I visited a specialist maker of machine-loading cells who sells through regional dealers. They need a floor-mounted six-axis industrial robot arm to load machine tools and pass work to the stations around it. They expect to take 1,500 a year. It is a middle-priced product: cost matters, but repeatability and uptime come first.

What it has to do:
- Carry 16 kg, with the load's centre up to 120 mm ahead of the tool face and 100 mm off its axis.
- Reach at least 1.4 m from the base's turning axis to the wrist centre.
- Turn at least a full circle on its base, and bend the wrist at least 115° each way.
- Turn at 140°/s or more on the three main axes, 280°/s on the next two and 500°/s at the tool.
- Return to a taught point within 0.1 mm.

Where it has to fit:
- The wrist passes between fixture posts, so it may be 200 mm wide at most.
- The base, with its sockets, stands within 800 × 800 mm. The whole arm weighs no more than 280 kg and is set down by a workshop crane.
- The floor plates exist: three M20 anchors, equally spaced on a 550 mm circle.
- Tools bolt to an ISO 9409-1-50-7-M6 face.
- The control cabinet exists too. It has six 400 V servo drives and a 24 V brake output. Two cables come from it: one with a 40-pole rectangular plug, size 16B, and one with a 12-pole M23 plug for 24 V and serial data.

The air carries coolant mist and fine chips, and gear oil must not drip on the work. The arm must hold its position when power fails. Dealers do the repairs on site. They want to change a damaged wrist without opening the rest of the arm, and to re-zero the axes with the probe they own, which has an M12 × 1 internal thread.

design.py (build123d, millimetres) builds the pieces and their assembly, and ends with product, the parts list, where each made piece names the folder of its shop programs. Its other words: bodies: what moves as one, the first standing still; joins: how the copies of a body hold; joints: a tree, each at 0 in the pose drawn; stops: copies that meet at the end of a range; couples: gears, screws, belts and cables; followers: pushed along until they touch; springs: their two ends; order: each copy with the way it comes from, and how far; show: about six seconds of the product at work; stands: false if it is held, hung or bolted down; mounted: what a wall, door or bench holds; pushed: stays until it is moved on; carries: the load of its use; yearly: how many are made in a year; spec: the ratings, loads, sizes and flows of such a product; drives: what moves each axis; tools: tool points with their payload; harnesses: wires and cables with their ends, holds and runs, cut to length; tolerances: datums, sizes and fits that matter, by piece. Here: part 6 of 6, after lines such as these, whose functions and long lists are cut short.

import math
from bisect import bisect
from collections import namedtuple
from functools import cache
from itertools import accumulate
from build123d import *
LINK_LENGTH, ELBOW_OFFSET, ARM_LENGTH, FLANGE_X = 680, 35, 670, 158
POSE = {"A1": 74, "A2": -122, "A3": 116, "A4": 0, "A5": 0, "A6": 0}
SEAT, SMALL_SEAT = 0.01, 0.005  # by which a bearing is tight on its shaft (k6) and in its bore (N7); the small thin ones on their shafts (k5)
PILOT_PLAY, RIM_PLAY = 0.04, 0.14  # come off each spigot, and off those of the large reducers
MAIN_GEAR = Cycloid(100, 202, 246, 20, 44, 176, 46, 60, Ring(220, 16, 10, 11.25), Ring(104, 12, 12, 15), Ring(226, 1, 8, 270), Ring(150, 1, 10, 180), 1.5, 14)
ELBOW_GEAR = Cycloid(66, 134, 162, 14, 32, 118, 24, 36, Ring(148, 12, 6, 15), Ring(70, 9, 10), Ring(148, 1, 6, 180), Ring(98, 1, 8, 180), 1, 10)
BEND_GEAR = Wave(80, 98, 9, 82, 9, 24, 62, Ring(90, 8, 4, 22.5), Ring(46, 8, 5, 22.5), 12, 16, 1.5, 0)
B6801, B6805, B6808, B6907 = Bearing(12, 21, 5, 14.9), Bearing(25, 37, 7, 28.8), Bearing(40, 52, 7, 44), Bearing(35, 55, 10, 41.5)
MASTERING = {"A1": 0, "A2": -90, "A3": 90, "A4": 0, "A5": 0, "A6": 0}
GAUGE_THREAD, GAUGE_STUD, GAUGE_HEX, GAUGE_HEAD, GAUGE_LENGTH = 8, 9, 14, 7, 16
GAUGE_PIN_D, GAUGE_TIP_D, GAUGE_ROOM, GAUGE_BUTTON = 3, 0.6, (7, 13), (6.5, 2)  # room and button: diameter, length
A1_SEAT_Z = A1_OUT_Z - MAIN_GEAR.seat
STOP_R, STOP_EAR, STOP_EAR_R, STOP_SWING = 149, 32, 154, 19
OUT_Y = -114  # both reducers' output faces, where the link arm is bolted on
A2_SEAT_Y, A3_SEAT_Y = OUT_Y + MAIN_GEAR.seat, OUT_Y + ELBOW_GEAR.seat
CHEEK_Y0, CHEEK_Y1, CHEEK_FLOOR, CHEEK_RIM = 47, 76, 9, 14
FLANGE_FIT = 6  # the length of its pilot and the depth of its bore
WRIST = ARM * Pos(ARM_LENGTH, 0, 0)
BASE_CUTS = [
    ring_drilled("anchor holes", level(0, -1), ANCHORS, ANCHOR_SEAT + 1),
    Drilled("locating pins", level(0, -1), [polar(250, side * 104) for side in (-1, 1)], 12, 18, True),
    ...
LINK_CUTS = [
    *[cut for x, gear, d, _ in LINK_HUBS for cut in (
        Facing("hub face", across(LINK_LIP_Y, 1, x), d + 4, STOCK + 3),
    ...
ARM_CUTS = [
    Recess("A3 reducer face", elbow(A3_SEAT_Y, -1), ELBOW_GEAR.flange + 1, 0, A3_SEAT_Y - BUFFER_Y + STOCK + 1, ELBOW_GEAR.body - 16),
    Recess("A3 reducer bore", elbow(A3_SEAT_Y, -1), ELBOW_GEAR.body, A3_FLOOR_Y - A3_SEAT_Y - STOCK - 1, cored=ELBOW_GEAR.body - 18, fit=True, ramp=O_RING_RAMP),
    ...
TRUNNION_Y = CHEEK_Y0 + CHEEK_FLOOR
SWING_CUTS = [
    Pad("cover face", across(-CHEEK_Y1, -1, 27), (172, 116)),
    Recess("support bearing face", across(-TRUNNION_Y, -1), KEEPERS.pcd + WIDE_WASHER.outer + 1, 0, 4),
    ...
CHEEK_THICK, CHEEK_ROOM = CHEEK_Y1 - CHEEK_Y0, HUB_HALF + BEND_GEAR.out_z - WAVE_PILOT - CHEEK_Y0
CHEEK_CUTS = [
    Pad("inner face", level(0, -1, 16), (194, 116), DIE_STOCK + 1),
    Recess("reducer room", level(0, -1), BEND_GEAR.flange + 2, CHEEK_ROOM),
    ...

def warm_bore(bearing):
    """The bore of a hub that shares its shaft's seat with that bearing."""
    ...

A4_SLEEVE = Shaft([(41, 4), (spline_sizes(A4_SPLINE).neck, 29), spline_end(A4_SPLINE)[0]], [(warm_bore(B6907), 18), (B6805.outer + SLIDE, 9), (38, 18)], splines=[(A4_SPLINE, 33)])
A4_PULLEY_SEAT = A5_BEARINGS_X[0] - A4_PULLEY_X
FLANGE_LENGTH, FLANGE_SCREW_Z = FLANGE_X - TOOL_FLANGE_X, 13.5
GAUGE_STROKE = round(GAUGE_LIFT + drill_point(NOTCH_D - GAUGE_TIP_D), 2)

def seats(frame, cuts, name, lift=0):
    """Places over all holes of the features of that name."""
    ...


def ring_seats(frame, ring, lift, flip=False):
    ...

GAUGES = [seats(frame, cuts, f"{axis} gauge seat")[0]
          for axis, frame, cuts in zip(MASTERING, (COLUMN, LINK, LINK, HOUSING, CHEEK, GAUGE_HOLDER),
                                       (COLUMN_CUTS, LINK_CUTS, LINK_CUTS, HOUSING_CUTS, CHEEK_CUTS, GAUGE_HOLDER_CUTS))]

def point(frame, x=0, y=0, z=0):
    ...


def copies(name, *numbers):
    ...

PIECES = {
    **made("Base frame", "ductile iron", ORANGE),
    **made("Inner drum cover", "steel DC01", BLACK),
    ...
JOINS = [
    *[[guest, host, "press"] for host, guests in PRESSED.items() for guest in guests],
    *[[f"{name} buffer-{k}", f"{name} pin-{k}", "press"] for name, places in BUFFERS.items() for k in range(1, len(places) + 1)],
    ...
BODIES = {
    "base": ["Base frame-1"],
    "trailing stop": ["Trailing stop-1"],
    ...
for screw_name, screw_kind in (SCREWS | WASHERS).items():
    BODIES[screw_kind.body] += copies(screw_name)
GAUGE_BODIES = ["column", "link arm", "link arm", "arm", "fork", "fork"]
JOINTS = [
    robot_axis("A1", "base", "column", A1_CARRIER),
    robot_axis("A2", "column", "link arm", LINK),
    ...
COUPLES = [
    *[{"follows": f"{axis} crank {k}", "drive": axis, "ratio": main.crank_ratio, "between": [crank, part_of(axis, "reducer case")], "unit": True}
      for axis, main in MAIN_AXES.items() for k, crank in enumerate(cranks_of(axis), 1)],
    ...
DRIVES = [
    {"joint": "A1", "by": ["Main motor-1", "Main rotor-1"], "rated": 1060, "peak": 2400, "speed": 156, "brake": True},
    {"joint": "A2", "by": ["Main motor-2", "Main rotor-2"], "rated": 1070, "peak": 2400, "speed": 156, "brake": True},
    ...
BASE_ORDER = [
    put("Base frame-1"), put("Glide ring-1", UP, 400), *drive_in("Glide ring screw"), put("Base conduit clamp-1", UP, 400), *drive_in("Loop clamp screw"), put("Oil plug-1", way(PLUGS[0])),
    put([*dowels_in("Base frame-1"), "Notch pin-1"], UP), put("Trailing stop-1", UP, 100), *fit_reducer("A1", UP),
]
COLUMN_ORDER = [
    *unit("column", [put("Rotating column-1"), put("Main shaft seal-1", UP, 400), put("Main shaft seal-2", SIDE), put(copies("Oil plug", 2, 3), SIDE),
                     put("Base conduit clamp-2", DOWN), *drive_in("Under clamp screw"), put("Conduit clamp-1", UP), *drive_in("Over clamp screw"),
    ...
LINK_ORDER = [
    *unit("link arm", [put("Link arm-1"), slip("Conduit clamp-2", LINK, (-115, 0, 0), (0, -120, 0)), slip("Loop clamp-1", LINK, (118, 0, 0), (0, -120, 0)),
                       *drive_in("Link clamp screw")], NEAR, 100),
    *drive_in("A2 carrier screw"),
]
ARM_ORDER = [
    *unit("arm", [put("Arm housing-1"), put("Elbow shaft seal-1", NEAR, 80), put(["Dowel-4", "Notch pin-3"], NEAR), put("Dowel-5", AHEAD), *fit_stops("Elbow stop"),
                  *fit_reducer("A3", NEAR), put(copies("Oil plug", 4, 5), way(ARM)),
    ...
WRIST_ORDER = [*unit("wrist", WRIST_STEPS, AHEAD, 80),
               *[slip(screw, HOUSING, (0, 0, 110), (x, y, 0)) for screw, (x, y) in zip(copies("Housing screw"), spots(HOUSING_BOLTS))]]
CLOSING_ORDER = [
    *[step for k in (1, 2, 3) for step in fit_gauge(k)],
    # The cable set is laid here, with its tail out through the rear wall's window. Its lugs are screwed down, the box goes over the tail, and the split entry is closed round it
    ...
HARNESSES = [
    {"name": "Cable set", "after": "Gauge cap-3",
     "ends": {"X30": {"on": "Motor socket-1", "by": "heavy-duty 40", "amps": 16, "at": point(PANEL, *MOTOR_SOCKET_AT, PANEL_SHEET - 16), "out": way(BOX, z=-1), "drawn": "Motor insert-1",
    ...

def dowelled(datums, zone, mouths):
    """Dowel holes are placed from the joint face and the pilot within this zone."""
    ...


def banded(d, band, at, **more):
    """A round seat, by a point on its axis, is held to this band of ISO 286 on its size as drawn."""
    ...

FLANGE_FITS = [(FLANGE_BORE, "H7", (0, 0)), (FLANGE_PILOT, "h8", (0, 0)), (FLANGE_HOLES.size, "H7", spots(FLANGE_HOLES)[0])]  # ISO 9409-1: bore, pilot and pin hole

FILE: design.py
TOLERANCES = {
    "Tool flange": {"features": [banded(d, band, (*at, FLANGE_LENGTH - FLANGE_FIT / 2), position=0.05) for d, band, at in FLANGE_FITS]},
    "A4 sleeve": {"features": [banded(warm_bore(B6907), "H7", (0, 0, A4_SLEEVE.inside[0][1] / 2))]},
    "A4 pulley": {"features": [banded(B6805.outer - SEAT, "JS7", (0, 0, A4_PULLEY_SEAT + B6805.width / 2))]},  # this seat opens a little as the hub is shrunk on
    "Wrist body": {"features": [banded(B6808.bore + SEAT, "h7", (0, B6808.width / 2 - TRUNNION_Y, 0))]},
    "Base frame": dowelled([[MAIN_GEAR.body / 2 + 10, 0, A1_SEAT_Z], [MAIN_GEAR.body / 2, 0, A1_SEAT_Z - 20]], 0.05, seats(Pos(), BASE_CUTS, "reducer dowels")),
    "Link arm": dowelled([[0, OUT_Y, MAIN_GEAR.carrier / 2 - 10], [0, OUT_Y + 2, MAIN_GEAR.carrier / 2]], 0.05, seats(Pos(), LINK_CUTS, "carrier dowels")[:1]),
    "Arm housing": dowelled([[0, A3_SEAT_Y, ELBOW_OFFSET - ELBOW_GEAR.body / 2 - 7], [0, A3_SEAT_Y + 20, ELBOW_OFFSET - ELBOW_GEAR.body / 2]], 0.05, seats(Pos(), ARM_CUTS, "A3 reducer dowels")),
    "Swing housing": dowelled([[80, CHEEK_Y0, 0]], 0.02, seats(Pos(), SWING_CUTS, "cheek dowels")),
    "Swing cheek": dowelled([[80, 0, 0], [BEND_GEAR.out_d / 2, 0, CHEEK_ROOM + 1]], 0.02, seats(Pos(), CHEEK_CUTS, "dowels") + seats(Pos(), CHEEK_CUTS, "output dowels")),
    # The large reducers are ordered with their dowel holes reamed as closely as those of their mates
    **{f"{size} reducer case": dowelled([[gear.flange / 2 - 3, 0, -gear.seat], [(gear.body - RIM_PLAY) / 2, 0, -gear.seat - 20]], 0.05, ring_seats(Pos(), gear.case_dowels, -gear.seat, True))
       for size, gear in (("Main", MAIN_GEAR), ("Elbow", ELBOW_GEAR))},
    "Main reducer carrier": dowelled([[0, MAIN_GEAR.carrier / 2 - 10, 0], [0, (MAIN_GEAR.carrier - RIM_PLAY) / 2, -2]], 0.05, ring_seats(Pos(), MAIN_GEAR.out_dowels, 0)),
}

product = {
    "name": "Six-axis industrial robot, 16 kg",
    "yearly": 1500,
    "pieces": PIECES,
    "bodies": BODIES,
    "joins": JOINS,
    "joints": JOINTS,
    "couples": COUPLES,
    "drives": DRIVES,
    "harnesses": HARNESSES,
    "tolerances": TOLERANCES,
    "followers": [{"joint": "trailing stop", "between": ["Trailing stop-1", "Stop buffer-1"], "pushed": True}],
    "stops": [*[{"joint": "trailing stop", "at": side * STOP_SWING, "between": ["Trailing stop-1", f"Stop dowel-{k}"]} for k, side in ((1, -1), (2, 1))],
              *[{"joint": f"{axis} gauge", "at": at, "between": between}
                for k, (axis, notched) in enumerate(zip(MASTERING, [*copies("Notch pin", 1, 2, 3), "Roll flange-1", "Wrist body-1", "Tool flange-1"]), 1)
                for at, between in ((0, [f"Gauge clip-{k}", f"Gauge cartridge-{k}"]), (GAUGE_STROKE, [f"Gauge pin-{k}", notched]))]],
    "springs": [{"copy": f"Gauge spring-{k}", "from": [on, point(place, z=GAUGE_LENGTH - GAUGE_ROOM[1])], "to": [f"{axis} gauge", point(place, z=GAUGE_LENGTH - GAUGE_BUTTON[1])]}
                for k, (axis, on, place) in enumerate(zip(MASTERING, GAUGE_BODIES, GAUGES), 1)],
    "tools": [{"on": "Tool flange-1", "at": point(WRIST, FLANGE_X), "payload_kg": 16}],
    "order": BASE_ORDER + COLUMN_ORDER + LINK_ORDER + ARM_ORDER + WRIST_ORDER + CLOSING_ORDER,
    "show": [
        {"move": {"A1": 50, "A2": 62, "A3": -26, "A5": 60}, "seconds": 1.3},
        {"move": {"A2": 76, "A3": -28, "A5": 48, "A6": 90}, "seconds": 0.6},
        {"move": {"A1": -10, "A2": 28, "A3": -32, "A4": 180, "A5": 70, "A6": -90}, "seconds": 1.3},
        {"move": {"A1": -140, "A2": 70, "A3": -44, "A4": 180, "A5": -70, "A6": -270}, "seconds": 1.6},
        {"move": {axis: 0 for axis in POSE}, "seconds": 1.7},
    ],
    "stands": False,
    "mounted": ["Base frame-1"],
    "carries": [{"on": ["Tool flange-1"], "newtons": 157}],
    "spec": {"grams": 235000, "mates": [["Tool flange-1", "PCD 50"]]},
}
